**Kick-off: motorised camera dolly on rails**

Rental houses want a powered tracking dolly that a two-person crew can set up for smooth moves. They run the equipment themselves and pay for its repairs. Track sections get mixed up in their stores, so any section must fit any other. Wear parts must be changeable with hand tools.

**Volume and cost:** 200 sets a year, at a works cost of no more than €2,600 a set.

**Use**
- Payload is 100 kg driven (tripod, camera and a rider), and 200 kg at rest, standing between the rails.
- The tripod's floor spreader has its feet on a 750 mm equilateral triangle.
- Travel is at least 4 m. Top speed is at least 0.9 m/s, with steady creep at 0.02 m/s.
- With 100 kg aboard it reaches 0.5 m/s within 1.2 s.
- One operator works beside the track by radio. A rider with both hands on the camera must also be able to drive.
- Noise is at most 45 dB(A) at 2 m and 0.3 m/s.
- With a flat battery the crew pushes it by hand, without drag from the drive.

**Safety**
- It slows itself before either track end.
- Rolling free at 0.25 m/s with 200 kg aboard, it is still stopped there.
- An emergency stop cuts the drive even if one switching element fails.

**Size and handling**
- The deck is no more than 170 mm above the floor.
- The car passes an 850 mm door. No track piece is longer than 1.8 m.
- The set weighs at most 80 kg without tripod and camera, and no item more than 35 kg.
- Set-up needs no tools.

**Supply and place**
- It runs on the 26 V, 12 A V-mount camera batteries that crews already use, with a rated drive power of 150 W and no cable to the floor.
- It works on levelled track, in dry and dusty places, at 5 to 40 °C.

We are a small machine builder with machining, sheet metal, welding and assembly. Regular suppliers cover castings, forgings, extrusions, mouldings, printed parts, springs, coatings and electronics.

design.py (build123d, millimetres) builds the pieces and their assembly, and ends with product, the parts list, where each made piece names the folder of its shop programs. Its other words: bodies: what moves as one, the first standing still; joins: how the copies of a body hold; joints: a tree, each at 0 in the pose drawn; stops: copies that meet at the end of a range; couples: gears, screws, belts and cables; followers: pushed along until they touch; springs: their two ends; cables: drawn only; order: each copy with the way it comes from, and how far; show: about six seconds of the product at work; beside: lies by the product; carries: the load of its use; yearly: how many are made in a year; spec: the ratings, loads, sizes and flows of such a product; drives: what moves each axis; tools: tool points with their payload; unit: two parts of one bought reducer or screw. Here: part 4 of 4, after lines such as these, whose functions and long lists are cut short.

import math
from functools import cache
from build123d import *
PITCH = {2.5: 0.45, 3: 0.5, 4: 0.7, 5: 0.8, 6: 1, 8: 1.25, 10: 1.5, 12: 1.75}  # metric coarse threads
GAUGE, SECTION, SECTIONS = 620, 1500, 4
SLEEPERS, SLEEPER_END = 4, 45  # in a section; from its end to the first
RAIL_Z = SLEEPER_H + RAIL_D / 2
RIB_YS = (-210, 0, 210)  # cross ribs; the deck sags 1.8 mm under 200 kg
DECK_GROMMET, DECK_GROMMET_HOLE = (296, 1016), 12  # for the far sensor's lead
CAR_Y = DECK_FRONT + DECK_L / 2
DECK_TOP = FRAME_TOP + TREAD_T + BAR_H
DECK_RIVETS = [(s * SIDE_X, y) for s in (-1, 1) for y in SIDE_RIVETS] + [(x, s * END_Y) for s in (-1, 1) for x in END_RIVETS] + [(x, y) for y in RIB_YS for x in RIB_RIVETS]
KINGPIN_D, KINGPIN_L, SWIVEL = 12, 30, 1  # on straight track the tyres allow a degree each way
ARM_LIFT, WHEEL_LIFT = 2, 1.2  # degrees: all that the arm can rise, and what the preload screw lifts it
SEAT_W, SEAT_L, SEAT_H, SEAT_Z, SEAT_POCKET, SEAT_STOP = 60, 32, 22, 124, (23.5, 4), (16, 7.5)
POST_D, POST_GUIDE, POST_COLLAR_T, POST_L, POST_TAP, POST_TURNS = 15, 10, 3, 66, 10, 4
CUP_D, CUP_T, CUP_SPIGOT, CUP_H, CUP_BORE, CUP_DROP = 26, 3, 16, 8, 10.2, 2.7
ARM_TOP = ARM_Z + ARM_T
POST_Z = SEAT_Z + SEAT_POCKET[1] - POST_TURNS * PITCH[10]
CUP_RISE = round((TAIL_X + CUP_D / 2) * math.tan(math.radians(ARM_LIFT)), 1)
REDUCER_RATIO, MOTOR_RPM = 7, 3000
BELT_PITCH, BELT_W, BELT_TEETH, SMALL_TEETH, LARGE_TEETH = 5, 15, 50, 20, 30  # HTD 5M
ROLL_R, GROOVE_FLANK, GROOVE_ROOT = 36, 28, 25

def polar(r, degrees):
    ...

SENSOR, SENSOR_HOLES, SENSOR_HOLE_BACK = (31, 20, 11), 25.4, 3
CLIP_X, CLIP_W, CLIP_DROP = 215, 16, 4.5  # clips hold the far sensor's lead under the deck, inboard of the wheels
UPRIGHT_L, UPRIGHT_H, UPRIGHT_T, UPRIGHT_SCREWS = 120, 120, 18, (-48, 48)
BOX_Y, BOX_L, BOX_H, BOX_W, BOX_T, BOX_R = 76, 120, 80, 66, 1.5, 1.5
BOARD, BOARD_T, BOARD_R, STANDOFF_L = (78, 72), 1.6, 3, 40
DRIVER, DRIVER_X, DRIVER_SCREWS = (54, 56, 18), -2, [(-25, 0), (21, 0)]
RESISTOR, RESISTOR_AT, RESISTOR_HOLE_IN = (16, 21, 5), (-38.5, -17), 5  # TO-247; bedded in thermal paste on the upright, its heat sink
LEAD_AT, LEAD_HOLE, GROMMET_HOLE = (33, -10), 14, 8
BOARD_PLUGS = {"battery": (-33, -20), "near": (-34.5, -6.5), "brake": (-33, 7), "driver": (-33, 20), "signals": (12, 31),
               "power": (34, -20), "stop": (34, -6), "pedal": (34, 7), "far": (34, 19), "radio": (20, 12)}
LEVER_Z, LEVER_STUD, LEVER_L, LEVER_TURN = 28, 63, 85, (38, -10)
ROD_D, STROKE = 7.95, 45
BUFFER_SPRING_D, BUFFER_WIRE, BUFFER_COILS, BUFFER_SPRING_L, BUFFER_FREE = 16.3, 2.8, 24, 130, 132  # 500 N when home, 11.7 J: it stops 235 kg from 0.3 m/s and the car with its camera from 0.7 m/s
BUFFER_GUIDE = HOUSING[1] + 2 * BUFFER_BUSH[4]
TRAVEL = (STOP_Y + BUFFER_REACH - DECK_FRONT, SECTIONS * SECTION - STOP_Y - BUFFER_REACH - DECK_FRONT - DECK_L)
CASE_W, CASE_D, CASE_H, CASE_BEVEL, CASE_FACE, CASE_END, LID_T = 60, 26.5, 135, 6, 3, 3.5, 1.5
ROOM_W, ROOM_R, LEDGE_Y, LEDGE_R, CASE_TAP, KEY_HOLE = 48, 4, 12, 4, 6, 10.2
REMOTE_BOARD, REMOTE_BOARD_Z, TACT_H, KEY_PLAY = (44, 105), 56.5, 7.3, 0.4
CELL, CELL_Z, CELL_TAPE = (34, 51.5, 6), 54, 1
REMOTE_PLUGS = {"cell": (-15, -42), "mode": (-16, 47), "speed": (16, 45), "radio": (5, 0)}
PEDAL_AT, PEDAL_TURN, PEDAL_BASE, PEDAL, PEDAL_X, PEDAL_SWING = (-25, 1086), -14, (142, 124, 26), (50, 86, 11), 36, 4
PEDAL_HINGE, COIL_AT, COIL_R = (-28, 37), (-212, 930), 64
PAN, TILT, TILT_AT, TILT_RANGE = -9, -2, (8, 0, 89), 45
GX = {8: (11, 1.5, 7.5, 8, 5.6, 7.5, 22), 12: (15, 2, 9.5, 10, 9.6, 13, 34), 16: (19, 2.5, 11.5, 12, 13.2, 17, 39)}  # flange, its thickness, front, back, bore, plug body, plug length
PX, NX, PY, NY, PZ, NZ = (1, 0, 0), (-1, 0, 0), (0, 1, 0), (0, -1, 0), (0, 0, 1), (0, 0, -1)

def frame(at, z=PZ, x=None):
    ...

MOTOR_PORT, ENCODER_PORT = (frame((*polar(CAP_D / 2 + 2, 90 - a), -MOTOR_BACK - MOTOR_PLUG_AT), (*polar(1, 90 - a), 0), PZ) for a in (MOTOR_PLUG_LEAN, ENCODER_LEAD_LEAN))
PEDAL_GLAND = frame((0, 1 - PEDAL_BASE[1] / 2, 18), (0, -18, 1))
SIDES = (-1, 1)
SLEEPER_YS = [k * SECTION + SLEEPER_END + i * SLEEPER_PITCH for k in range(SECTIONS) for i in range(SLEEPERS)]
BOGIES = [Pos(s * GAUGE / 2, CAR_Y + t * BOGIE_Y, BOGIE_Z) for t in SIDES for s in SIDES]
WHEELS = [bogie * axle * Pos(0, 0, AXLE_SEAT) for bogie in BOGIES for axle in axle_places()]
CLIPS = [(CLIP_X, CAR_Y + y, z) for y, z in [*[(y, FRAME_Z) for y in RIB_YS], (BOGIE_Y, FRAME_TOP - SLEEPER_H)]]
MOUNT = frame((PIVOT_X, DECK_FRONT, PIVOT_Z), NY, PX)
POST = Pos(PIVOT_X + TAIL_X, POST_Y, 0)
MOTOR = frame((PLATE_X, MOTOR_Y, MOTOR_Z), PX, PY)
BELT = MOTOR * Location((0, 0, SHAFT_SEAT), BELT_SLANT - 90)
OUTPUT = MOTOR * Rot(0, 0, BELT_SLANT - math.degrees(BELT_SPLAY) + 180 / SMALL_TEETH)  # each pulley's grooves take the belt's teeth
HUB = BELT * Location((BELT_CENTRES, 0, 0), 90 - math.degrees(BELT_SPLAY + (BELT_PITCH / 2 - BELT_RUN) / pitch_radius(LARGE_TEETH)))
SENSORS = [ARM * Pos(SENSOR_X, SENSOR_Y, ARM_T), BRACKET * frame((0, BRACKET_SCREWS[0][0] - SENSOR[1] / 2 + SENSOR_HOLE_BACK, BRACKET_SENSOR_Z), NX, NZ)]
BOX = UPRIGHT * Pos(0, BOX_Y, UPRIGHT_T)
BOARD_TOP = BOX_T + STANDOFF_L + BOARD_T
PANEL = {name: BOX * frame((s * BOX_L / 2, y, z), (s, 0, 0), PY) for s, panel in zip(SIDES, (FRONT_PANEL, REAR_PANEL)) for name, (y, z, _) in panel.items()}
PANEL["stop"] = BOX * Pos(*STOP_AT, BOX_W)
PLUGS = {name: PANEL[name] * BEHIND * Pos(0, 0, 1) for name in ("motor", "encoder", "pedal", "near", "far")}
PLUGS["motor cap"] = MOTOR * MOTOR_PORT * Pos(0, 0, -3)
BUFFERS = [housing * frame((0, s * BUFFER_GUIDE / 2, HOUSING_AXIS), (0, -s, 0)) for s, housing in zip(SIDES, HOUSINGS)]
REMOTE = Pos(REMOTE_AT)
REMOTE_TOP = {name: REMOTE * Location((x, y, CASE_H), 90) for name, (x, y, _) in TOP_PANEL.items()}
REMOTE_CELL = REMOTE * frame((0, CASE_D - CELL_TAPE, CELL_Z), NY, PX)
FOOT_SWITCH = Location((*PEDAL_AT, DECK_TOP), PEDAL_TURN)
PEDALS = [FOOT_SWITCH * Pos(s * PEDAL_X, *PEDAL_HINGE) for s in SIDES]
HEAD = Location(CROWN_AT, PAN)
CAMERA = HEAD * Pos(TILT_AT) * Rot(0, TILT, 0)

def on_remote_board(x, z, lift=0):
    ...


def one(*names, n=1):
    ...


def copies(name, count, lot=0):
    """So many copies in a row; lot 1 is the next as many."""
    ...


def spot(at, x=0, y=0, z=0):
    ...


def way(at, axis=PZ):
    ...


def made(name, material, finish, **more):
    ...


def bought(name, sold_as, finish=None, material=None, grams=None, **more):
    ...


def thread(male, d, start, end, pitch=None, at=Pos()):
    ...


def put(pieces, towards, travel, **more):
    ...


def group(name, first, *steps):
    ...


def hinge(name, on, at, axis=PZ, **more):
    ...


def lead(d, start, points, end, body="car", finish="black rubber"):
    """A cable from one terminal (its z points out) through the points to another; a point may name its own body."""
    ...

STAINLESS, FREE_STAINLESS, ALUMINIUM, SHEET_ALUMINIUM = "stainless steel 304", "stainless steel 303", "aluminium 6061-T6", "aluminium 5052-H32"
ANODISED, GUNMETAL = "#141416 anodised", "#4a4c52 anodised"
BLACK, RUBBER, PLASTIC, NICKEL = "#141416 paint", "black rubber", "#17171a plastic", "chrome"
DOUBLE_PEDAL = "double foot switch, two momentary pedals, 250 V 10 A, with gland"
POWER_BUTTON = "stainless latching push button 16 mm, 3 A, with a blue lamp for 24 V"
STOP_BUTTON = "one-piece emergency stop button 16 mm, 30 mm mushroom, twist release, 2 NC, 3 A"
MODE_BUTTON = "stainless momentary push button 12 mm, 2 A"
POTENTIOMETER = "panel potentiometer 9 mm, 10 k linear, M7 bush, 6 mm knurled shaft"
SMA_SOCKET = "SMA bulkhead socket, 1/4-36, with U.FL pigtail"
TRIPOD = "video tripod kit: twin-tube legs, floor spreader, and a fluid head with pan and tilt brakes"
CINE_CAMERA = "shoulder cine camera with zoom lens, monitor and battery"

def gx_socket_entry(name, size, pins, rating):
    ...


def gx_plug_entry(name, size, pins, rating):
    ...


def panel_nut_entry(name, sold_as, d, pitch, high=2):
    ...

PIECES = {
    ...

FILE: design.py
    **bought("Brake resistor", "thick-film power resistor TO-247, 2.2 ohm, 140 W on a heat sink, insulated back", PLASTIC, "PA6", 4),
    **bought("Resistor screw", "ISO7380 M3x10"),
    **bought("Standoff", "brass standoff M3 x 40, male-female, tapped 7 deep", "brass", "brass", 8.5, threads=[thread(True, 3, 0, -6), thread(False, 3, STANDOFF_L, STANDOFF_L - 7)]),
    **made("Control board", "FR4", "green plastic"),
    **bought("Board screw", "ISO7380 M3x6"),
    **made("Controller cover", SHEET_ALUMINIUM, BLACK),
    **bought("Cover screw", "ISO7380 M3x6", "blackened steel"),
    **bought("Power button", POWER_BUTTON, NICKEL, STAINLESS, 12, threads=[thread(True, 16, 0, -13, 1)]),
    **bought("Power button lens", POWER_BUTTON, "#7cc4ff plastic", "PC", 0.3),
    **bought("Emergency stop", STOP_BUTTON, PLASTIC, "PA6", 14, threads=[thread(True, 16, 0, -10, 1)]),
    **bought("Emergency stop head", STOP_BUTTON, "#c8201c plastic", "PC", 6),
    **panel_nut_entry("Button nut", "panel nut M16 x 1, 18 across flats", 16, 1),
    **bought("Motor socket", "M12 power panel socket, T-coded, 4 pins, 63 V, 12 A", NICKEL, "brass", 9, threads=[thread(True, 12, 0, GX[12][2], 1)]),
    **panel_nut_entry("Motor socket nut", "panel nut M12 x 1, 14 across flats", 12, 1),
    **gx_socket_entry("Encoder socket", 16, 8, 5),
    **panel_nut_entry("Large socket nut", "panel nut M16 x 1, 18 across flats", 16, 1),
    **gx_socket_entry("Pedal socket", 12, 3, 5),
    **panel_nut_entry("Pedal socket nut", "panel nut M12 x 1, 14 across flats", 12, 1),
    **bought("Sensor socket", "M8 panel socket, 4 pins, 30 V, 3 A", NICKEL, "brass", 4, threads=[thread(True, 8, 0, GX[8][2], 1)]),
    **panel_nut_entry("Sensor socket nut", "panel nut M8 x 1, 10 across flats", 8, 1),
    **bought("Motor plug", "M12 power cable plug, T-coded, 4 contacts, 63 V, 12 A", NICKEL, "zinc", 16, threads=[thread(False, 12, 3.5, GX[12][2] - 1, 1)]),
    **gx_plug_entry("Encoder plug", 16, 8, 5),
    **gx_plug_entry("Pedal plug", 12, 3, 5),
    **bought("Sensor plug", "M8 cable plug, 4 contacts, 30 V, 3 A", NICKEL, "zinc", 4, threads=[thread(False, 8, 3.5, GX[8][2] - 1, 1)]),
    **bought("Antenna socket", SMA_SOCKET, "gold", "brass", 3, threads=[thread(True, 6.35, 0, 11, 0.7)]),
    **panel_nut_entry("Antenna nut", "panel nut 1/4-36, 8 across flats", 6.35, 0.7, 1.6),
    **bought("Stub antenna", "stub antenna 2.4 GHz, 45 mm, SMA", PLASTIC, "TPE", 6, threads=[thread(False, 6.35, 6, 11, 0.7)]),
    **made("Stop body", ALUMINIUM, ANODISED),
    **made("Stop jaw", ALUMINIUM, ANODISED),
    **bought("Jaw dowel", "ISO2338 6x40"),
    **bought("Clocking pin", "ISO2338 6x40"),
    **bought("Stop face screw", "ISO7380 M5x8"),
    **bought("Clamping lever", "adjustable clamping lever 85, M8 x 63 stud", BLACK, "zinc", 120, threads=[thread(True, 8, 0, -LEVER_STUD)]),
    **made("Buffer housing", ALUMINIUM, "aluminium"),
    **bought("Housing screw", "ISO4762 M4x20"),
    **bought("Buffer bush", "flanged sintered bush 8 x 12 x 8, flange 16 x 2", "bronze", "sintered bronze", 4.5),
    **made("Buffer rod", "alloy steel 42CrMo4", "nickel"),
    **made("Buffer sleeve", STAINLESS, STAINLESS),
    **made("Buffer spring", "spring steel", "steel"),
    **made("Buffer tip", "acetal (POM)", PLASTIC),
    **bought("Rod washer", "large or penny washer ISO7093 M5, 15 x 1, zinc steel", "zinc steel", "steel", 1.2),
    **bought("Rod screw", "ISO4762 M5x10"),
    **bought("Tip screw", "ISO4762 M5x12"),
    **made("Flag arm", ALUMINIUM, ANODISED),
    **bought("Flag arm screw", "ISO4762 M5x16", "blackened steel"),
    **made("Near flag", SHEET_ALUMINIUM, ANODISED),
    **made("Far flag", SHEET_ALUMINIUM, ANODISED),
    **bought("Flag screw", "knurled thumb screw M4 x 10, with collar, head 16 x 9.5", "blackened steel", "steel", 8.5, threads=[thread(True, 4, 0, -10)]),
    **made("Remote case", ALUMINIUM, GUNMETAL),
    **made("Remote lid", SHEET_ALUMINIUM, GUNMETAL),
    **bought("Lid screw", "ISO7045 M2.5x6", "blackened steel"),
    **made("Remote board", "FR4", "green plastic"),
    **bought("Remote board screw", "ISO7045 M2.5x6"),
    **bought("Key switch", "tactile switch 6 x 6, 7.3 high, 12 V 50 mA", PLASTIC, "PA6", 0.3),
    **made("Remote key", "acetal (POM)", "#2c2d31 plastic"),
    **bought("Slide switch", "board slide switch with cap, SPDT, 30 V 0.3 A", PLASTIC, "PA6", 1.5),
    **bought("Thumb stick", "sprung thumb stick, two 10 k tracks, with cap", "#2c2d31 plastic", "PA6", 9),
    **bought("Mode button", MODE_BUTTON, NICKEL, STAINLESS, 7, threads=[thread(True, 12, 0, -9, 0.75)]),
    **bought("Mode button face", MODE_BUTTON, NICKEL, STAINLESS, 0.8),
    **panel_nut_entry("Mode button nut", "panel nut M12 x 0.75, 14 across flats", 12, 0.75),
    **bought("Speed potentiometer", POTENTIOMETER, "zinc steel", "steel", 5, threads=[thread(True, 7, 0, 7, 0.75)]),
    **panel_nut_entry("Potentiometer nut", "panel nut M7 x 0.75, 10 across flats", 7, 0.75),
    **bought("Speed knob", "push-on control knob 15 x 16 for a 6 mm knurled shaft", GUNMETAL, "aluminium", 4),
    **bought("Remote antenna", "whip antenna 2.4 GHz, 135 mm, SMA", "#2c2d31 plastic", "TPE", 12, threads=[thread(False, 6.35, 6, 11, 0.7)]),
    **bought("Cell tape", "double-sided foam tape, 1 mm", "black foam", "foam", 0.3),
    **bought("Remote cell", "lithium polymer pouch cell 603450, 3.7 V, 1200 mAh, with protection board, thermistor and leads", "aluminium", "aluminium", 22),
    **bought("Foot switch base", DOUBLE_PEDAL, "#9aa2a4 paint", "aluminium", 520),
    **bought("Foot switch gland", DOUBLE_PEDAL, PLASTIC, "PA6", 5),
    **bought("Reverse pedal", DOUBLE_PEDAL, "#1c1c20 plastic", "ABS", 14),
    **bought("Forward pedal", DOUBLE_PEDAL, "#e03a2c plastic", "ABS", 14),
    **bought("Tripod spreader", TRIPOD, "#2a2c30 rubber", "rubber", 750, prop=True),
    **bought("Tripod foot", TRIPOD, "#303238 paint", "aluminium", 230, prop=True),
    **bought("Tripod leg", TRIPOD, "#303238 paint", "aluminium", 720, prop=True),
    **bought("Tripod crown", TRIPOD, "#34373d paint", "aluminium", 480, prop=True),
    **bought("Head base", TRIPOD, "#2a2c30 paint", "aluminium", 700, prop=True),
    **bought("Head body", TRIPOD, "#2a2c30 paint", "aluminium", 900, prop=True),
    **bought("Head platform", TRIPOD, "#1e1f22 paint", "aluminium", 900, prop=True, threads=[thread(True, 9.5, 58, 68, 1.59)]),

    **bought("Plate lever", TRIPOD, "#e0301e plastic", "ABS", 2, prop=True),
    **bought("Camera body", CINE_CAMERA, "#1e1f22 paint", "aluminium", 3600, prop=True, threads=[thread(False, 9.5, 58, 69, 1.59)]),
    **bought("Camera rosette", CINE_CAMERA, "aluminium", "aluminium", 16, prop=True),
    **bought("Camera lens", CINE_CAMERA, "#1a1a1d plastic", "PC", 1300, prop=True),
    **bought("Camera battery", CINE_CAMERA, "#232427 plastic", "PC", 800, prop=True),
    **bought("Camera monitor", CINE_CAMERA, "#3a3c42 plastic", "PC", 200, prop=True),
}

ENDS = ("near", "far")
BOGIE_NAMES = [f"{end} {side} bogie" for end in ("front", "rear") for side in ("left", "right")]
MOTOR_CASE = one("Reducer flange", "Reducer ring gear", "Reducer bearing", "Motor housing", "Motor stator", "Motor encoder", "Motor cap", "Motor case screw", "Encoder gland") + copies("Rotor bearing", 2)
FOOT_SWITCH_CASE = one("Foot switch base", "Foot switch gland")
TRIPOD_PARTS = one("Tripod spreader", "Tripod crown") + copies("Tripod foot", 3) + copies("Tripod leg", 3)
CAMERA_PARTS = one("Camera body", "Camera rosette", "Camera lens", "Camera battery", "Camera monitor")


def several(counts):
    return [c for name, count in counts.items() for c in copies(name, count)]


CROSS_MEMBERS = ["Bogie beam-1", *copies("Deck rib", len(RIB_YS)), "Bogie beam-2"]

BODIES = {
    "track": [],
    "car": [
        *one("Deck front", "Deck rear", "Tread plate", "Deck notice", "Push handle", "Crossbar", "Foam grip", "Drive mount", "Pivot pin", "Pin screw", "Pivot knob", "Spring seat", "Preload spring", "Sensor bracket", "Deck grommet"),
        *several({"Deck side": 2, "Deck rib": len(RIB_YS), "Bogie beam": 2, "Kingpin boss": 4, "Kingpin": 4, "Handle socket": 2, "Handle plug": 2, "Handle screw": 2, "Deck rivet": len(DECK_RIVETS), "Crush sleeve": 4, "Mount bolt": 4, "Mount washer": 2, "Mount nut": 2, "Deck nut": 2, "Bracket nut": 2, "Bracket screw": 2}),
        "Limit sensor-2", *several({"Far sensor screw": 2, "Cable clip": len(CLIPS)}),
        *one("Carrier base", "Carrier pad", "Carrier upright", "Carrying bow", "Battery plate", "Battery release", "Battery", "Battery gauge", "Controller tray", "Controller cover", "Grommet", "Servo driver", "Brake resistor", "Resistor screw", "Control board"),
        *one("Power button", "Power button lens", "Emergency stop", "Emergency stop head", "Motor socket", "Encoder socket", "Motor plug", "Encoder plug", "Antenna socket", "Antenna nut", "Stub antenna"),
        *several({"Base screw": 2, "Carrier screw": 2, "Bow set screw": 2, "Battery plate screw": 4, "Clinch nut": 4, "Driver screw": 2, "Standoff": 4, "Board screw": 4, "Cover screw": 4}),
        *one("Pedal socket", "Pedal socket nut", "Pedal plug", "Motor socket nut", "Large socket nut"), *several({"Button nut": 2, "Sensor socket": 2, "Sensor socket nut": 2, "Sensor plug": 2}),
        *FOOT_SWITCH_CASE, *TRIPOD_PARTS, "Head base-1"],
    **{name: [f"Bogie body-{b + 1}", *copies("Kingpin bush", 2, b), *copies("Wheel bearing inner ring", 8, b), *copies("Wheel spacer", 8, b), *copies("Wheel washer", 4, b), *copies("Wheel bolt", 4, b)] for b, name in enumerate(BOGIE_NAMES)},
    **{f"wheel {w + 1}": [*one("Wheel tyre", "Wheel core", n=w + 1), *copies("Wheel bearing outer ring", 2, w)] for w in range(len(WHEELS))},
    "drive arm": [
        *one("Arm bar", "Pivot block", "Block face screw", "Jack screw", "Motor plate", "Stub axle", "Hub spacer", "Axle washer", "Axle screw", "Belt guard", "Toothed belt", "Limit sensor"), *MOTOR_CASE, "Motor plug-2",
        *several({"Pivot bush": 2, "Block screw": 4, "Block dowel": 2, "Plate screw": 3, "Motor screw": 4, "Hub bearing inner ring": 2, "Guard screw": 3, "Near sensor screw": 2})],
    "drive wheel": [*one("Drive hub", "Drive tyre", "Wheel pulley"), *several({"Pulley set screw": 2, "Hub bearing outer ring": 2})],
    "reducer output": one("Reducer output", "Shaft key", "Motor pulley", "Pulley washer", "Pulley screw"),
    "rotor": ["Motor rotor-1"],
    "preload": one("Preload screw", "Preload stop washer", "Preload stop screw", "Lift spool", "Preload knob", "Preload knob insert", "Preload knob pin"),
    "spring cup": ["Spring cup-1"],
    **{f"{end} buffer": one("Buffer rod", "Buffer sleeve", "Buffer tip", "Rod washer", "Rod screw", "Tip screw", n=k + 1) for k, end in enumerate(ENDS)},
    "reverse pedal": ["Reverse pedal-1"],
    "forward pedal": ["Forward pedal-1"],
    "pan": ["Head body-1"],
    "tilt": ["Head platform-1", *copies("Plate lever", 3), *CAMERA_PARTS],
}

# Screws in tapped holes of the bogies and the drive, and the lift spool, are set with thread locker.
JOINS = [
    *[[cap, f"Sleeper-{k + 1}", "weld"] for k in range(len(SLEEPER_YS)) for cap in copies("Sleeper cap", 2, k)],
    *[[rail, sleeper, "weld"] for k in range(SECTIONS) for rail in copies("Rail", 2, k) for sleeper in copies("Sleeper", SLEEPERS, k)],
    *[[f"{end}-{n}", f"Rail-{n}", "glue"] for end in ("Rail socket", "Rail spigot") for n in range(1, 2 * SECTIONS + 1)],
    *[[f"Latch base-{k + 1}", copies("Sleeper", SLEEPERS, k)[0], "weld"] for k in range(SECTIONS)],
    *[[f"Latch keeper-{k + 1}", copies("Sleeper", SLEEPERS, k)[-1], "weld"] for k in range(SECTIONS)],
    *[[side, member, "weld"] for side in copies("Deck side", 2) for member in one("Deck front", "Deck rear") + CROSS_MEMBERS],
    *[[boss, f"Bogie beam-{k + 1}", "weld"] for k in range(2) for boss in copies("Kingpin boss", 2, k)],
    *[[socket, member, "weld"] for socket in copies("Handle socket", 2) for member in ("Deck rear-1", "Bogie beam-2")],
    ["Crossbar-1", "Push handle-1", "weld"], ["Foam grip-1", "Push handle-1", "glue"], *[[plug, "Push handle-1", "press"] for plug in copies("Handle plug", 2)],
    *[[bush, f"Bogie body-{b + 1}", "press"] for b in range(4) for bush in copies("Kingpin bush", 2, b)],
    *[[race, f"Wheel core-{w + 1}", "press"] for w in range(len(WHEELS)) for race in copies("Wheel bearing outer ring", 2, w)],
    *[[clip, member, "glue"] for clip, member in zip(copies("Cable clip", len(CLIPS)), CROSS_MEMBERS[1:])],
    ["Drive tyre-1", "Drive hub-1", "overmould"], ["Preload knob pin-1", "Preload screw-1", "press"],
    *[[bush, "Pivot block-1", "press"] for bush in copies("Pivot bush", 2)], *[[pin, "Arm bar-1", "press"] for pin in copies("Block dowel", 2)],
    *[[race, "Drive hub-1", "press"] for race in copies("Hub bearing outer ring", 2)],
    ["Carrier pad-1", "Carrier base-1", "glue"], ["Battery-1", "Battery plate-1", "snap"],
    *[[clinch, "Controller tray-1", "press"] for clinch in copies("Clinch nut", 4)],
    *[[pin, f"Stop body-{k + 1}", "press"] for k in range(2) for pin in copies("Jaw dowel", 2, k)],
    *[[pin, half, "press"] for k in range(2) for pin, half in zip(copies("Clocking pin", 2, k), one("Stop body", "Stop jaw", n=k + 1))],
    *[[bush, f"Buffer housing-{k + 1}", "press"] for k in range(2) for bush in copies("Buffer bush", 2, k)],
    *[[*one("Buffer sleeve", "Buffer rod", n=n), "glue"] for n in (1, 2)],
    *[[switch, "Remote board-1", "solder"] for switch in copies("Key switch", 4) + one("Slide switch", "Thumb stick")],
    ["Speed knob-1", "Speed potentiometer-1", "press"], ["Cell tape-1", "Remote lid-1", "glue"], ["Remote cell-1", "Cell tape-1", "glue"],
    ["Deck notice-1", "Tread plate-1", "glue"], ["Foot switch base-1", "Tread plate-1", "rests"], ["Tripod spreader-1", "Tread plate-1", "rests"], ["Battery gauge-1", "Battery-1", "glue"], ["Power button lens-1", "Power button-1", "glue"],
]

JOINTS = [
    # The range ends where the deck meets a buffer; each buffer then gives its stroke
    {"name": "travel", "type": "slide", "on": "track", "moves": "car", "at": [0, CAR_Y, RAIL_Z], "axis": list(PY), "range": list(TRAVEL), "lifts_off": True},
    *[hinge(name, "car", at, range=[-SWIVEL, SWIVEL]) for name, at in zip(BOGIE_NAMES, BOGIES)],
    *[hinge(f"wheel {w + 1}", BOGIE_NAMES[w // 4], at) for w, at in enumerate(WHEELS)],
    hinge("drive arm", "car", MOUNT, range=[0, ARM_LIFT]),
    hinge("drive wheel", "drive arm", HUB),
    hinge("reducer output", "drive arm", MOTOR),
    hinge("rotor", "drive arm", MOTOR),
    # It is the spool itself that raises the arm, in the last turn and a half
    {"name": "preload", "type": "screw", "on": "car", "moves": "preload", "at": spot(POST, z=SEAT_Z), "axis": list(PZ), "pitch": PITCH[10], "range": [0, 360 * POST_TURNS], "after": {"drive arm": WHEEL_LIFT}},
    {"name": "spring cup", "type": "slide", "on": "preload", "moves": "spring cup", "at": spot(POST, z=ARM_TOP), "axis": list(PZ), "range": [-CUP_DROP, CUP_RISE]},
    *[{"name": f"{end} buffer", "type": "slide", "on": "track", "moves": f"{end} buffer", "at": spot(at), "axis": way(at, NZ), "range": [0, STROKE]} for end, at in zip(ENDS, BUFFERS)],
    # Nothing holds a pedal down: a spring inside the bought unit returns it
    *[hinge(f"{name} pedal", "car", at, NX, range=[0, PEDAL_SWING], holds_by=[f"{name.title()} pedal-1", "Foot switch base-1"]) for name, at in zip(("reverse", "forward"), PEDALS)],
    hinge("pan", "car", HEAD, holds_by=one("Head body", "Head base")),
    hinge("tilt", "pan", CAMERA, PY, range=[-TILT_RANGE - TILT, TILT_RANGE - TILT], holds_by=one("Head platform", "Head body")),
]


def section_steps(k):
    caps = copies("Sleeper cap", 2 * SLEEPERS, k)
    return group(f"section {k + 1}", copies("Sleeper", SLEEPERS, k), put(caps[::2], NX, 10), put(caps[1::2], PX, 10), put(copies("Rail", 2, k), PZ, 40),
                 put(f"Latch keeper-{k + 1}", PZ, 30), put(copies("Rail socket", 2, k), NY, 60), put(copies("Socket liner", 2, k), NY, 60), put(copies("Liner screw", 2, k), NZ, 10), put(copies("Rail spigot", 2, k), PY, 60))


def bogie_steps(b):
    steps, (upper, lower) = [], copies("Kingpin bush", 2, b)
    for w in range(4 * b, 4 * b + 4):
        out, (seat, middle) = way(WHEELS[w]), copies("Wheel spacer", 2, w)
        inboard, outboard = (one("Wheel bearing outer ring", "Wheel bearing inner ring", n=2 * w + k) for k in (1, 2))
        steps += [group(f"wheel {w + 1}", one("Wheel tyre", "Wheel core", n=w + 1), put(inboard, way(WHEELS[w], NZ), 15), put(middle, out, 25), put(outboard, out, 15)),
                  put(seat, out, 15), put(f"@wheel {w + 1}", out, 30), put(f"Wheel washer-{w + 1}", out, 10), put(f"Wheel bolt-{w + 1}", out, 55)]
    return [group(BOGIE_NAMES[b], f"Bogie body-{b + 1}", put(upper, PZ, 15), put(lower, NZ, 15), *steps), put(f"@{BOGIE_NAMES[b]}", NZ, 40), put(f"Kingpin-{b + 1}", NZ, 60)]


def stop_steps(k):
    n, out, back = k + 1, way(BUFFERS[k]), way(BUFFERS[k], NZ)
    (first, second), (body_pin, jaw_pin) = copies("Buffer bush", 2, k), copies("Clocking pin", 2, k)
    return [
        group(f"{ENDS[k]} stop", f"Stop body-{n}", put(copies("Jaw dowel", 2, k), PX, 20), put(body_pin, back, 20), put(f"Stop face screw-{n}", NX, 12), put(f"Flag arm-{n}", NX, 10), put(copies("Flag arm screw", 2, k), NX, 20),
              put(f"{ENDS[k].title()} flag-1", PZ, 10), put(copies("Flag screw", 2, k), PZ, 15),
              group(f"{ENDS[k]} buffer", f"Buffer housing-{n}", put(first, NY, 10), put(second, PY, 10), put(f"Buffer rod-{n}", out, 60), put(f"Rod washer-{n}", back, 5), put(f"Rod screw-{n}", back, 15),
                    put(f"Buffer sleeve-{n}", out, 130), put(f"Buffer spring-{n}", out, 130), put(f"Buffer tip-{n}", out, 10), put(f"Tip screw-{n}", out, 20)),
              put(f"@{ENDS[k]} buffer", PZ, 20), put(copies("Housing screw", 4, k), PZ, 50)),
        put(f"@{ENDS[k]} stop", NX, 60), group(f"{ENDS[k]} jaw", f"Stop jaw-{n}", put(jaw_pin, back, 20)), put(f"@{ENDS[k]} jaw", PX, 40), put(f"Clamping lever-{n}", PX, 70)]


DECK_STEPS = [
    put(CROSS_MEMBERS, PX, 20), put("Deck side-2", PX, 30), put("Deck front-1", NY, 30), put("Deck rear-1", PY, 30),
    put(copies("Kingpin boss", 4), NZ, 40), put(copies("Handle socket", 2), PZ, 40), put("Tread plate-1", PZ, 70), put(copies("Deck rivet", len(DECK_RIVETS)), PZ, 15),
    put(copies("Deck nut", 2) + one("Deck grommet", "Deck notice"), PZ, 15), put(copies("Bracket nut", 2), NZ, 15), put("Sensor bracket-1", NZ, 10), put(copies("Bracket screw", 2), NZ, 15), put("Limit sensor-2", NX, 15), put(copies("Far sensor screw", 2), NX, 20), put(copies("Cable clip", len(CLIPS)), NZ, 10),
    put(copies("Crush sleeve", 4), PY, 26), group("drive mount", "Drive mount-1", put("Pivot pin-1", NY, 10), put("Pin screw-1", PY, 30)), put("@drive mount", NY, 20),
    group("preload unit", "Spring seat-1", put("Preload screw-1", NZ, 20), put("Preload stop washer-1", PZ, 10), put("Preload stop screw-1", PZ, 18),
          put("Preload spring-1", NZ, 70), put("Spring cup-1", NZ, 45), put("Lift spool-1", NZ, 35), put(one("Preload knob", "Preload knob insert"), NZ, 16), put("Preload knob pin-1", PX, 15)),
    put("@preload unit", NZ, 36), put(copies("Mount bolt", 4), NY, 55), put(copies("Mount washer", 2), PY, 16), put(copies("Mount nut", 2), PY, 14),
    *[step for b in range(4) for step in bogie_steps(b)]]
ARM_STEPS = [
    put("Limit sensor-1", PZ, 15), put(copies("Near sensor screw", 2), PZ, 20), put(copies("Block dowel", 2), PZ, 15),
    group("pivot block", "Pivot block-1", put("Pivot bush-1", PY, 20), put("Pivot bush-2", NY, 20), put("Block face screw-1", NY, 10)), put("@pivot block", PZ, 20), put(copies("Block screw", 4), NZ, 25),
    group("gear motor", MOTOR_CASE + one("Reducer output", "Motor rotor"), put("Shaft key-1", way(OUTPUT, PX), 10), put("Motor plate-1", PX, 45), put(copies("Motor screw", 4), PX, 25)),
    put("@gear motor", PX, 30), put(copies("Plate screw", 3), PX, 30), put("Stub axle-1", PX, 20), put("Motor pulley-1", PX, 25), put("Pulley washer-1", PX, 5), put("Pulley screw-1", PX, 15), put("Toothed belt-1", PX, 25),
    group("drive wheel", "Drive hub-1", put("Drive tyre-1", PX, 35), put("Wheel pulley-1", NX, 25), put(copies("Pulley set screw", 2), way(HUB, PX), 12),
          put(one("Hub bearing outer ring", "Hub bearing inner ring"), NX, 10), put("Hub spacer-1", PX, 75), put(one("Hub bearing outer ring", "Hub bearing inner ring", n=2), PX, 12)),
    put("@drive wheel", PX, 80), put("Axle washer-1", PX, 6), put("Axle screw-1", PX, 16),
    put("Jack screw-1", NZ, 30),  # it tensions the belt; the motor screws, which all lie outside the tyre, are then tightened
    put("Belt guard-1", way(BELT, NX), 100), put(copies("Guard screw", 3), PX, 16)]
CARRIER_STEPS = [
    put("Carrier base-1", NZ, 10), put(copies("Base screw", 2), NZ, 20), put("Carrier pad-1", NZ, 10), put("Carrying bow-1", PZ, 20), put(copies("Bow set screw", 2), PX, 8),
    put(one("Battery plate", "Battery release"), NX, 10), put(copies("Battery plate screw", 4), NX, 25),
    group("controller tray", "Controller tray-1", put(copies("Clinch nut", 4), NX, 5), put("Grommet-1", PX, 8),
          put(one("Motor socket", "Encoder socket", "Pedal socket", "Antenna socket") + ["Sensor socket-2"], NY, 16), put("Sensor socket-1", PY, 16),
          put(one("Motor socket nut", "Large socket nut", "Pedal socket nut", "Antenna nut") + ["Sensor socket nut-2"], PY, 14), put("Sensor socket nut-1", NY, 14),
          put(one("Power button", "Power button lens"), NY, 30), put("Button nut-1", PY, 28)),
    put("@controller tray", PX, 15), {"put": ["Brake resistor-1"], "path": [[2, 0, 0], [0, 25, 0], [70, 0, 0]]}, put("Resistor screw-1", PX, 15), put("Servo driver-1", PX, 70), put(copies("Driver screw", 2), PX, 15), put(copies("Standoff", 4), PX, 15),
    put("Control board-1", PX, 30), put(copies("Board screw", 4), PX, 10),
    group("controller cover", "Controller cover-1", put(one("Emergency stop", "Emergency stop head"), PX, 40), put("Button nut-2", NX, 36)), put("@controller cover", PX, 70), put(copies("Cover screw", 4), PX, 10),
    put("Stub antenna-1", PY, 10), put(one("Battery", "Battery gauge"), PY, 90)]
REMOTE_STEPS = [
    put("Antenna socket-2", NZ, 15), put("Antenna nut-2", PZ, 12), put("Speed potentiometer-1", NZ, 20), put("Potentiometer nut-1", PZ, 16), put("Speed knob-1", PZ, 16),
    put(one("Mode button", "Mode button face"), PZ, 22), put("Mode button nut-1", NZ, 18), put("Remote antenna-1", PZ, 10), put(copies("Remote key", 4), PY, 30),
    group("remote board", "Remote board-1", put(copies("Key switch", 4) + one("Slide switch", "Thumb stick"), NY, 10)), put("@remote board", PY, 40), put(copies("Remote board screw", 4), PY, 20),
    group("remote lid", "Remote lid-1", put("Cell tape-1", NY, 10), put("Remote cell-1", NY, 10)), put("@remote lid", PY, 15), put(copies("Lid screw", 4), PY, 10)]
ORDER = [
    section_steps(SECTIONS - 1), {"put": [f"@section {SECTIONS}"]},
    *[step for k in range(SECTIONS - 2, -1, -1) for step in (section_steps(k), put(f"@section {k + 1}", NY, 60))],
    *[{"put": one("Latch base", "Latch link", "Latch cover", n=k + 1), "path": [[0, -4, 0], [0, 0, 30]]} for k in range(SECTIONS)],
    group("car", "Deck side-1", *DECK_STEPS, group("drive arm", "Arm bar-1", *ARM_STEPS), put("@drive arm", NY, 120), put("Pivot knob-1", NY, 30)),
    put("@car", PZ, 60),
    group("handle", "Push handle-1", {"put": ["Foam grip-1"], "along": "Push handle-1"}, put("Crossbar-1", NY, 20), put(copies("Handle plug", 2), NZ, 15)), put("@handle", PZ, 80),
    *[put(screw, (-s, 0, 0), 15) for screw, s in zip(copies("Handle screw", 2), SIDES)],
    group("carrier", "Carrier upright-1", *CARRIER_STEPS), put("@carrier", PZ, 30),
    *[{"put": [screw], "path": [[0, 0, 21], [40 * s, 0, 0]]} for screw, s in zip(copies("Carrier screw", 2), SIDES)],
    put(one("Motor plug", "Encoder plug", "Pedal plug") + ["Sensor plug-2"], PY, 15), put("Sensor plug-1", NY, 15), put("Motor plug-2", way(PLUGS["motor cap"]), 15),
    put(FOOT_SWITCH_CASE + one("Reverse pedal", "Forward pedal"), PZ, 30), *stop_steps(0), *stop_steps(1),
    group("remote", "Remote case-1", *REMOTE_STEPS), put("@remote", PZ, 30),
    put(TRIPOD_PARTS + one("Head base", "Head body", "Head platform") + copies("Plate lever", 3), PZ, 50), put(CAMERA_PARTS, way(CAMERA), 20),
]


def in_box(*points):
    return [spot(BOX, *p) for p in points]


def on_board(name, high=10):
    return BOX * Pos(*BOARD_PLUGS[name], BOARD_TOP + high)


def at_terminal(name, pole):
    x, y = BOARD_PLUGS[name]
    return BOX * frame((x - 4, y + pole * 2.54, BOARD_TOP + 4), NX)


def behind_panel(name, deep):
    return PANEL[name] * frame((0, 0, -deep), NZ)


def at_driver(x, side):
    return BOX * Pos(x, side * (DRIVER[1] / 2 - 4), BOX_T + DRIVER[2] - 6)


def plug_end(name, size):
    return PLUGS[name] * Pos(0, 0, GX[size][6])


def on_remote_back(name, up=0):
    x, z = REMOTE_PLUGS[name]
    return REMOTE * frame((x, LEDGE_Y + BOARD_T, REMOTE_BOARD_Z + z + up), PY)


def in_remote(*points):
    return [spot(REMOTE, *p) for p in points]


POLES = ((-1, "red rubber"), (1, RUBBER))
DRIVER_POLES = [(-s, colour) for s, colour in POLES]  # plus is pin 1 of J2, but pin 2 of J1
COIL = [(COIL_AT[0] + x + 2.5 * k - 15, COIL_AT[1] + 1.15 * y, DECK_TOP + 2.6 + 0.85 * k) for k in range(14) for x, y in [polar(COIL_R - 0.7 * k, 120 + 60 * k)]]
SENSOR_TAILS = [at * frame((0, SENSOR[1] / 2 + 4, SENSOR[2] / 2), PY) for at in SENSORS]
SLEEVE_ENDS = frame((254, 779, 190), (0, -1, -0.35)), frame((252, 732, 72), (0, -0.7, 1))
RESISTOR_LEADS = [BOX * frame((RESISTOR_AT[0] + 5.1 * s, RESISTOR_AT[1] + RESISTOR[1] - RESISTOR_HOLE_IN + 6, 2.6), PY) for s in SIDES]
UNDER_CLIPS = [(x, y, z - CLIP_DROP) for x, y, z in CLIPS]
ON_ARM = "drive arm"

# Supply: battery 26 V (22 to 29.4), 12 A -> terminal J1 -> 10 A fuse -> transistor switch Q2 -> 16 A relay K1 -> terminal J2 -> servo driver, 9.3 A at most.
#   Behind a 0.75 A fuse, the power button (J4) feeds the 3.3 V converter of the radio controller and a 24 V regulator (U4).
#   U4 feeds the sensors (60 mA) and the button's lamp with 20 to 24 V, and keeps the volts of braking from them.
#   K1 closes first and charges the driver through 47 ohm; Q2 follows. The controller reads the driver's rail, and so finds a welded contact.
# Emergency stop (J5): one NC contact lies in the coil of K1, the other in the gate of Q2, so that either takes the driver off the battery.
#   The driver's alarm drops K1 too. K1 then puts the driver on the brake resistor (J10), and the motor slows 130 kg from full speed
#   to what a buffer takes in 0.6 m. The controller waits for a key before it starts again.
# Brake resistor: 2.2 ohm, 140 W on the upright; pushing the dead car at 1 m/s gives it 85 W. Above 32.6 V a chopper (U3, Q4) also
#   switches it on, and it takes the braking energy that a full battery refuses. There is no holding brake and no fan: the track is laid level.
# Motor: driver U, V, W -> 12 A socket -> 6 mm lead -> 12 A plug on the motor cap; 7.8 A rated, and the driver limits it to 10 A.
# Encoder and Hall sensors: 5 V from the driver -> GX16-8 -> 5 mm lead fixed in the motor cap.
# Step, direction, enable and alarm: J3 -> driver. Foot switch: J6 -> GX12-3 -> coiled lead.
# Near sensor: J7 -> front M8 socket -> sleeve -> drive arm. Far sensor: J9 -> rear M8 socket -> grommet -> clips under the deck.
#   Each switches 1,000 mm from its flag, at least 850 mm before the buffer; a broken lead reads as a flag. From full speed to 0.3 m/s,
#   130 kg needs 415 mm (555 mm on dusty rails) and 235 kg 665 mm. After switching on, the car creeps at 0.3 m/s until it has seen
#   both flags; from then on the encoder slows it at the same places, and a flag that fails to appear there is a fault.
# Remote: cell 3.7 V, charged with 0.25 A from USB-C -> slide switch -> 3.3 V regulator; mode button, speed knob and antenna hang on short leads.
CABLES = [
    *[lead(2.2, BOX * Pos(LEAD_AT[0], LEAD_AT[1] + 1.15 * s, -UPRIGHT_T), in_box((LEAD_AT[0], LEAD_AT[1] + 1.15 * s, 10), (21, -15 + 1.5 * s, 24), (-36, -20 + 2.5 * s, 25), (-50, -20 + 2.5 * s, 37)), at_terminal("battery", s), finish=colour) for s, colour in POLES],
    *[lead(2.2, at_terminal("driver", s), in_box((-51, 20 + 2.5 * s, 39), (-42, 22 + 2.5 * s, 28 - 1.5 * s), (-24, 23 + s, 26 - 2 * s)), at_driver(-11 - 3 * s, 1), finish=colour) for s, colour in DRIVER_POLES],
    *[lead(1.8, at_terminal("brake", s), in_box((-47, 7 + 2.54 * s, 45), (-47 + s, 11 + 2 * s, 35), (-40 + 3 * s, 14 + s, 13)), RESISTOR_LEADS[s > 0], finish=colour) for s, colour in POLES],
    lead(1.6, on_board("signals"), in_box((4, 29, 61), (-26, 29, 61.5), (-42, 27, 57), (-45, 27, 44), (-36, 27.5, 35), (-2, 25, 31)), at_driver(8, 1), finish="grey rubber"),
    lead(1.6, behind_panel("power", 26), in_box((0, -5, 35), (30, -14, 37), (41.2, -22, 39), (40.5, -21, 57)), on_board("power"), finish="blue rubber"),
    lead(1.6, behind_panel("stop", 34), in_box((46, 0, 27.5), (42, -6, 33), (41.2, -7, 45), (40, -6.5, 58)), on_board("stop"), finish="yellow rubber"),
    lead(1.6, behind_panel("pedal", BOX_T + GX[12][3]), in_box((41, 9, 20), (41.5, 16, 34), (41.5, 16, 48), (38, 12, 58)), on_board("pedal"), finish="grey rubber"),
    lead(1.6, behind_panel("near", BOX_T + GX[8][3]), in_box((-48, 6, 14), (-46, -12, 22), (-45, -13, 42), (-41, -9, 58)), on_board("near"), finish="grey rubber"),
    lead(1.6, behind_panel("far", BOX_T + GX[8][3]), in_box((44, 26, 25), (43, 22, 42), (40, 20, 58)), on_board("far"), finish="grey rubber"),
    lead(3, at_driver(10, -1), in_box((19, -24, 24), (34, -21, 19)), behind_panel("motor", BOX_T + GX[12][3])),
    lead(2.4, at_driver(-8, -1), in_box((2, -25, 30), (30, -25, 31), (42, -17, 35), (43.5, -18, 42)), behind_panel("encoder", BOX_T + GX[16][3]), finish="grey rubber"),
    lead(1.1, on_board("radio", 3.2), in_box((22, 18, 54), (27, 27, 55), (40, 27, 51)), behind_panel("antenna", BOX_T + 9)),
    lead(6, (ON_ARM, plug_end("motor cap", 12)), [(125, 797, 229), (128, 845, 228), (135, 895, 217), (138, 990, 202), (168, 1062, 205), (222, 1062, 215)], plug_end("motor", 12)),
    lead(5, (ON_ARM, MOTOR * ENCODER_PORT * Pos(0, 0, 14)), [(126, 845, 196), (130, 895, 203), (128, 992, 192), (164, 1078, 196), (250, 1076, 212)], plug_end("encoder", 16)),
    lead(4.5, FOOT_SWITCH * PEDAL_GLAND * Pos(0, 0, 16), [(-70, 985, 162), (-130, 992, 158), *COIL, (-150, 905, 170), (-85, 950, 168), (2, 980, 166), (100, 985, 182), (130, 1050, 186), (180, 1100, 215), (234, 1072, 238)], plug_end("pedal", 12)),
    lead(3, plug_end("near", 8), [(244, 812, 226), (253, 800, 203)], SLEEVE_ENDS[0] * Rot(180, 0, 0)),
    lead(11, SLEEVE_ENDS[0], [(ON_ARM, p) for p in ((254, 733, 174), (253, 715, 140), (253, 719, 102))], (ON_ARM, SLEEVE_ENDS[1])),
    lead(3, SLEEVE_ENDS[1] * Rot(180, 0, 0), [(250, 742, 58), (240, 768, 54), (228, 796, 65), (223, 806, 84), (214, 790, 95)], SENSOR_TAILS[0], ON_ARM),
    lead(3, plug_end("far", 8), [(262, 1020, 258), (290, 1020, 226), (*DECK_GROMMET, 175), (*DECK_GROMMET, 140), (270, 1030, 116), (226, 1052, 110), (CLIP_X, 1080, 109.5), *UNDER_CLIPS[:-1], (CLIP_X, 1700, 118), UNDER_CLIPS[-1], (CLIP_X, 1742, 116), (217, 1752, 104), (223, 1764, 82)], SENSOR_TAILS[1]),
    *[lead(1.1, REMOTE_CELL * frame((4 * s - 8, -CELL[1] / 2, CELL[2] / 2), NY), in_remote((2.5 * s - 11, 22, 20 - 2 * s)), on_remote_back("cell", -1.27 * s), "track", colour) for s, colour in POLES],
    lead(1, REMOTE_TOP["mode"] * frame((0, 0, -18), NZ), in_remote((-13, 17, 112), (-13, 19, 106)), on_remote_back("mode"), "track"),
    lead(1, REMOTE_TOP["speed"] * frame((0, 0, -CASE_END - 9), NZ), in_remote((14, 20, 108)), on_remote_back("speed"), "track"),
    lead(1.1, REMOTE_TOP["antenna"] * frame((0, 0, -CASE_END - 9), NZ), in_remote((6, 8, 115), (13, 8, 102), (9, 7.5, 84), (2, 6.5, 70), (3.5, 5, 61)), on_remote_board(REMOTE_PLUGS["radio"][0], REMOTE_BOARD_Z + REMOTE_PLUGS["radio"][1], 3.2), "track"),
]

product = {
    "name": "Motorised camera dolly on rails",
    "yearly": 200,
    "pieces": PIECES,
    "bodies": BODIES,
    "joins": JOINS,
    "joints": JOINTS,
    "stops": [
        {"joint": "travel", "at": TRAVEL[0], "between": ["Deck front-1", "Buffer tip-1"]},
        {"joint": "travel", "at": TRAVEL[1], "between": ["Deck rear-1", "Buffer tip-2"]},
        {"joint": "drive arm", "at": 0, "between": ["Drive tyre-1", "Rail-2"]},
        {"joint": "drive arm", "at": ARM_LIFT, "between": ["Arm bar-1", "Spring cup-1"]},
        {"joint": "spring cup", "at": -CUP_DROP, "between": ["Spring cup-1", "Lift spool-1"]},
        {"joint": "spring cup", "at": CUP_RISE, "between": ["Spring cup-1", "Preload screw-1"]},
        {"joint": "preload", "at": 0, "between": ["Preload stop washer-1", "Spring seat-1"]},
        {"joint": "preload", "at": 360 * POST_TURNS, "between": ["Preload screw-1", "Spring seat-1"]},
        *[{"joint": f"{end} buffer", "at": 0, "between": [f"Rod washer-{k + 1}", f"Buffer bush-{3 * k + 1}"]} for k, end in enumerate(ENDS)],
        *[{"joint": f"{end} buffer", "at": STROKE, "between": [f"Buffer sleeve-{k + 1}", f"Buffer bush-{k + 2}"]} for k, end in enumerate(ENDS)],
    ],
    "couples": [
        {"follows": "drive wheel", "drive": "travel", "between": ["Drive tyre-1", "Rail-2"], "friction": True},
        {"follows": "reducer output", "drive": "drive wheel", "between": ["Motor pulley-1", "Wheel pulley-1"], "belt": "Toothed belt-1"},
        {"follows": "rotor", "drive": "reducer output", "ratio": REDUCER_RATIO, "between": ["Motor rotor-1", "Reducer output-1"], "unit": True},
        *[{"follows": f"wheel {w + 1}", "drive": "travel", "between": [f"Wheel tyre-{w + 1}", f"Rail-{w // 4 + 1}"], "friction": True} for w in range(len(WHEELS))],
    ],
    "followers": [{"joint": "spring cup", "between": ["Spring cup-1", "Arm bar-1"], "toward": -1}],
    "springs": [
        {"copy": "Preload spring-1", "from": ["spring cup", spot(POST, z=ARM_TOP + CUP_T)], "to": ["preload", spot(POST, z=POST_Z - POST_COLLAR_T)]},
        *[{"copy": f"Buffer spring-{k + 1}", "from": ["track", spot(at, z=BUFFER_GUIDE)], "to": [f"{ENDS[k]} buffer", spot(at, z=BUFFER_GUIDE + BUFFER_SPRING_L)]} for k, at in enumerate(BUFFERS)],
    ],
    # 0.48 N m x 10.5 x 0.89 on a 36 mm radius; the peak is the driver's 10 A. The tyre grips with 143 N (friction 0.6), and with 100 N on dusty rails.
    # The controller limits starts to 0.5 m/s2: 130 kg then needs 91 N, with 2% rolling resistance.
    "drives": [{"joint": "travel", "by": ["Motor stator-1", "Motor rotor-1"], "rated": 125, "peak": 160, "speed": round(MOTOR_RPM / 60 / REDUCER_RATIO * SMALL_TEETH / LARGE_TEETH * 2 * math.pi * ROLL_R), "brake": False}],
    "tools": [{"on": "Tread plate-1", "at": [0, CAR_Y, DECK_TOP], "payload_kg": 100}],
    "carries": [{"on": ["Tread plate-1"], "newtons": 2000}],
    "cables": CABLES,
    "order": ORDER,
    "beside": ["Remote case-1"],
    "show": [
        {"move": {"forward pedal": PEDAL_SWING}, "seconds": 0.2},
        {"move": {"travel": 2600, "pan": 50, "tilt": 8}, "seconds": 3},
        {"move": {"forward pedal": 0, "reverse pedal": PEDAL_SWING}, "seconds": 0.3},
        {"move": {"travel": 0, "pan": 0, "tilt": 0}, "seconds": 3},
        {"move": {"reverse pedal": 0}, "seconds": 0.2},
    ],
    "spec": {"grams": 70000, "volts": 26, "watts": 150},
}
